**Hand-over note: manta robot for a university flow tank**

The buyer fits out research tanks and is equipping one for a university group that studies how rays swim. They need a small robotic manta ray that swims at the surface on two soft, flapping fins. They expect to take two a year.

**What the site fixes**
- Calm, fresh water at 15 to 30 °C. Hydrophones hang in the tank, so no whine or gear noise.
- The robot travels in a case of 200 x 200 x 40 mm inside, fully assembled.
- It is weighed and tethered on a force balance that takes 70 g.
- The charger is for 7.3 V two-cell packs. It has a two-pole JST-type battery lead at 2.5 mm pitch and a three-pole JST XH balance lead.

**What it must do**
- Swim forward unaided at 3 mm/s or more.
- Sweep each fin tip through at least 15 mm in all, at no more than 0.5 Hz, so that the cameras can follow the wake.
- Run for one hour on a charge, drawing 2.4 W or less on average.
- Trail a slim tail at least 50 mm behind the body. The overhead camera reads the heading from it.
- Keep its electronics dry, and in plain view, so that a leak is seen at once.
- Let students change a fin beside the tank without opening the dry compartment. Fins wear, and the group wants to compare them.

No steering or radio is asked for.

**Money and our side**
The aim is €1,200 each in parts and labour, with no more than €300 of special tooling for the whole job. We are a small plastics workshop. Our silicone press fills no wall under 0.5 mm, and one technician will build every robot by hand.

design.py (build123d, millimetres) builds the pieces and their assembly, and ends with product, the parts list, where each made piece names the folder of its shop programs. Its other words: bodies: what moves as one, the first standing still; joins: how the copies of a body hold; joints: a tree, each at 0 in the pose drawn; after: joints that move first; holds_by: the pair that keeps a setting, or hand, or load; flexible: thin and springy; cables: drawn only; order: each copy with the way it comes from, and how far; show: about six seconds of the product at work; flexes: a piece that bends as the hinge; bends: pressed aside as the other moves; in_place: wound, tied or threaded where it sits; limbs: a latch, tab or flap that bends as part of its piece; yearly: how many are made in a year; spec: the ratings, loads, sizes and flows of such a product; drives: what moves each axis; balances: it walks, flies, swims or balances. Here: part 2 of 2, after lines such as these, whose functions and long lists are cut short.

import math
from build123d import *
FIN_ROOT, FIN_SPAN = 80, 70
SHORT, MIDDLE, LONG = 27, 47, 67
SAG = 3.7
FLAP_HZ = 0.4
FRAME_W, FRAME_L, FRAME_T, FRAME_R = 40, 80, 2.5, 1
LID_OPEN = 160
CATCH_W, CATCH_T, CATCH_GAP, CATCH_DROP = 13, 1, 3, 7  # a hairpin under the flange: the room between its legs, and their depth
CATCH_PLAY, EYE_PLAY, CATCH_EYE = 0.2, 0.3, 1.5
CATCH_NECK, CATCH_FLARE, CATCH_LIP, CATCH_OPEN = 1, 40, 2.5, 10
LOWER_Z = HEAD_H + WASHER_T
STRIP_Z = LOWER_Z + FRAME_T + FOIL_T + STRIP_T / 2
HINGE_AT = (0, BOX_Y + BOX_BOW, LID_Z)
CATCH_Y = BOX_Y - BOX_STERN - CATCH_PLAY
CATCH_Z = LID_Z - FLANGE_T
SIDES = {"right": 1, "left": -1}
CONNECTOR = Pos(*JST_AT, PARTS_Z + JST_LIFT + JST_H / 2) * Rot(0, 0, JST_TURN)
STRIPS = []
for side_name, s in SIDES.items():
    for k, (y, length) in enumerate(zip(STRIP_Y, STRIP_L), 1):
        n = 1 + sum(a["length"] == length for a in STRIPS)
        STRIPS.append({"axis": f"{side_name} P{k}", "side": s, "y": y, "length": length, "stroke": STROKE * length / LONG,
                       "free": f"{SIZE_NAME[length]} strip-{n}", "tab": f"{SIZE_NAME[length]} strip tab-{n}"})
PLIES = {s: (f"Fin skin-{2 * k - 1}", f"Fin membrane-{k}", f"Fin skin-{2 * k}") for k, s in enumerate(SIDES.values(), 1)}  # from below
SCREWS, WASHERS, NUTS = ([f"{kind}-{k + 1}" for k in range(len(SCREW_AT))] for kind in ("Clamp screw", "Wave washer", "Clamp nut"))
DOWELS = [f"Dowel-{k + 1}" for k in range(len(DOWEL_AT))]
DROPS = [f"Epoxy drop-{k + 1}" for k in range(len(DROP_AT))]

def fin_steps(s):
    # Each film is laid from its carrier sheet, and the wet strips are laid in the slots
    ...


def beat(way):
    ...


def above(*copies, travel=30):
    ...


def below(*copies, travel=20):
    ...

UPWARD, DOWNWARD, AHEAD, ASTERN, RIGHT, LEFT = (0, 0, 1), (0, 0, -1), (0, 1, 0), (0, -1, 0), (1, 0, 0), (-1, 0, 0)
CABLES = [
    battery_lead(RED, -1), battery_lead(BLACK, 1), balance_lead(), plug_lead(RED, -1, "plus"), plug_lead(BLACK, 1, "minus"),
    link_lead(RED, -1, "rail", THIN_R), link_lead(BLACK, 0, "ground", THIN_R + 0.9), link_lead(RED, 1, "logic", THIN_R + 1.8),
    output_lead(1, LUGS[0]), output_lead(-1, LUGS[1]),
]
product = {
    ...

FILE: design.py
    "joins": [
        ["Lower contact-1", "Lower frame-1", "glue"], ["Upper contact-1", "Upper frame-1", "glue"],
        *[[drop, "Upper frame-1", "glue"] for drop in DROPS],
        *[[copy, "Lower frame-1", "glue"] for copy in (*DOWELS, "Tail-1", "Float-1", "Keel float-1")],
        ["Box tub-1", "Upper frame-1", "glue"], ["Box tub-1", "Float-1", "glue"], ["Lid catch-1", "Box flange-1", "glue"],
        ["Box flange-1", "Box tub-1", "glue"],
        ["Lid hinge-1", "Box flange-1", "glue"], ["Lid hinge-1", "Box lid-1", "glue"],
        ["Bow grommet-1", "Box lid-1", "snap"], ["Vent plug-1", "Box lid-1", "snap"],
        ["Lug potting-1", "Upper contact-1", "glue"], ["Lug potting-2", "Lower contact-1", "glue"],
        ["Battery cradle-1", "Box tub-1", "glue"], ["Battery guard-1", "Battery-1", "glue"],
        ["Balance plug-1", "Battery cradle-1", "clamp"], ["Balance cap-1", "Balance plug-1", "press"],
        # Battery and boards lie on stretch-release tape, drawn only under the battery; unplugged, they come out through the lid
        *[[copy, tape, "glue"] for tape in ("Battery tape-1", "Battery tape-2") for copy in ("Box tub-1", "Battery-1")],
        ["Blotting paper-1", "Box tub-1", "glue"],  # a dab under its stern end
        ["Drive board-1", "Battery cradle-1", "glue"], ["Supply board-1", "Battery cradle-1", "glue"],
        *[[copy, "Supply board-1", "solder"] for copy in ("Regulator-1", "Guard transistor-1", "Link socket-1")], ["Output socket-1", "Drive board-1", "solder"],
        # Sprung contacts hold each plug, and the battery's pair hangs on its leads
        *[[f"{name} plug-1", f"{name} socket-1", "press"] for name in ("Battery", "Link", "Output")],
        *[[skin, membrane, "glue"] for lower, membrane, upper in PLIES.values() for skin in (lower, upper)],
        # Each slot with its hems is 0.1 narrower and 0.08 lower than its strip, so it is stretched round the strip's edges and grips them
        *[[PLIES[a["side"]][1], a["free"], "press"] for a in STRIPS if a["length"] == LONG],
    ],
    "joints": [
        # All strips curl alike, along their whole length; the hinge at the root gives the angle of the chord, which grows with the length
        *[{"name": a["axis"], "type": "hinge", "on": "hull", "moves": a["axis"], "at": [a["side"] * FRAME_W / 2, a["y"], STRIP_Z],
           "axis": [0, -a["side"], 0], "range": [min(SAG - a["stroke"], 0), SAG + a["stroke"]], "flexes": a["free"]} for a in STRIPS],
        {"name": "lid", "type": "hinge", "on": "hull", "moves": "lid", "at": HINGE_AT, "axis": [-1, 0, 0], "range": [0, LID_OPEN],
         "flexes": "Lid hinge-1", "holds_by": ["Lid catch-1", "Box lid-1"], "after": {"catch": CATCH_OPEN}},
    ],
    "limbs": [{"name": "catch", "of": "Lid catch-1", "box": [[-CATCH_W, -2 * CATCH_LIP, -CATCH_DROP], [CATCH_W, CATCH_PLAY / 2, CATCH_DROP]],
               "at": [0, CATCH_Y - CATCH_T / 2, CATCH_Z - CATCH_DROP], "axis": [1, 0, 0], "range": [0, CATCH_OPEN]}],
    "bends": [[ply, a["free"]] for a in STRIPS if a["length"] != LONG for ply in PLIES[a["side"]]],
    # 5 mN lasting and 10 mN at most at the tip of the long strip; the others have the same section. One bridge moves all eight in phase.
    # In water a fin asks about 0.0005 N m of its four strips together; in air it sags onto the table.
    "drives": [{"joint": a["axis"], "by": [a["tab"], a["free"]], "rated": 0.00035, "peak": 0.0007,
                "speed": round(2 * math.pi * FLAP_HZ * a["stroke"])} for a in STRIPS],
    "cables": CABLES,
    "order": [
        {"put": ["Lower frame-1"]}, above(*DOWELS), below("Tail-1"), below("Keel float-1"), above("Lower contact-1"), above("Insulating spacer-1"),
        *[step for name, s in SIDES.items() for step in ({"group": f"{name} fin", "steps": fin_steps(s)}, above(f"@{name} fin"))],
        {"group": "upper clamp", "steps": [{"put": ["Upper frame-1"]}, below("Upper contact-1"), {"put": DROPS, "in_place": "poured"}]},
        above("@upper clamp"), below(*WASHERS), below(*SCREWS), above(*NUTS), above("Float-1"),
        {"group": "rim", "steps": [{"put": ["Box flange-1"]}, below("Lid catch-1"), above("Lid seal-1")]},
        {"group": "box", "steps": [{"put": ["Box tub-1"]}, above("@rim")]}, above("@box"),
        above("Blotting paper-1"), above("Battery tape-1", "Battery tape-2"),
        above("Battery-1"), above("Battery guard-1"), above("Battery cradle-1"), above("Balance plug-1"), above("Balance cap-1"),
        {"group": "supply", "steps": [{"put": ["Supply board-1"]}, above("Regulator-1", "Guard transistor-1", "Link socket-1")]}, above("@supply"),
        {"group": "drive", "steps": [{"put": ["Drive board-1"]}, above("Output socket-1")]}, above("@drive"),
        above("Link plug-1", "Output plug-1"),
        {"group": "connector", "steps": [{"put": ["Battery socket-1"]}, {"put": ["Battery plug-1"], "from": list(CONNECTOR.y_axis.direction), "travel": 10}]},
        above("@connector"),
        {"group": "cover", "steps": [{"put": ["Box lid-1"]}, above("Vent plug-1", "Bow grommet-1")]}, above("@cover"),
        {"put": ["Lid hinge-1"], "from": AHEAD, "travel": 10},
        # The two output leads come with the lid; they are soldered to the lugs from outside, and potted.
        {"put": ["Lug potting-1", "Lug potting-2"], "in_place": "poured"},
    ],
    "show": [beat(1), beat(-1), beat(1), beat(-1), beat(1), beat(-1)],
    "spec": {"grams": 55.5, "volts": 7.3, "watts": 2.4, "run_hours": 1, "use": "wet", "size": [2 * FIN_SPAN + FRAME_W, None, 25 + LOWER_Z]},
}
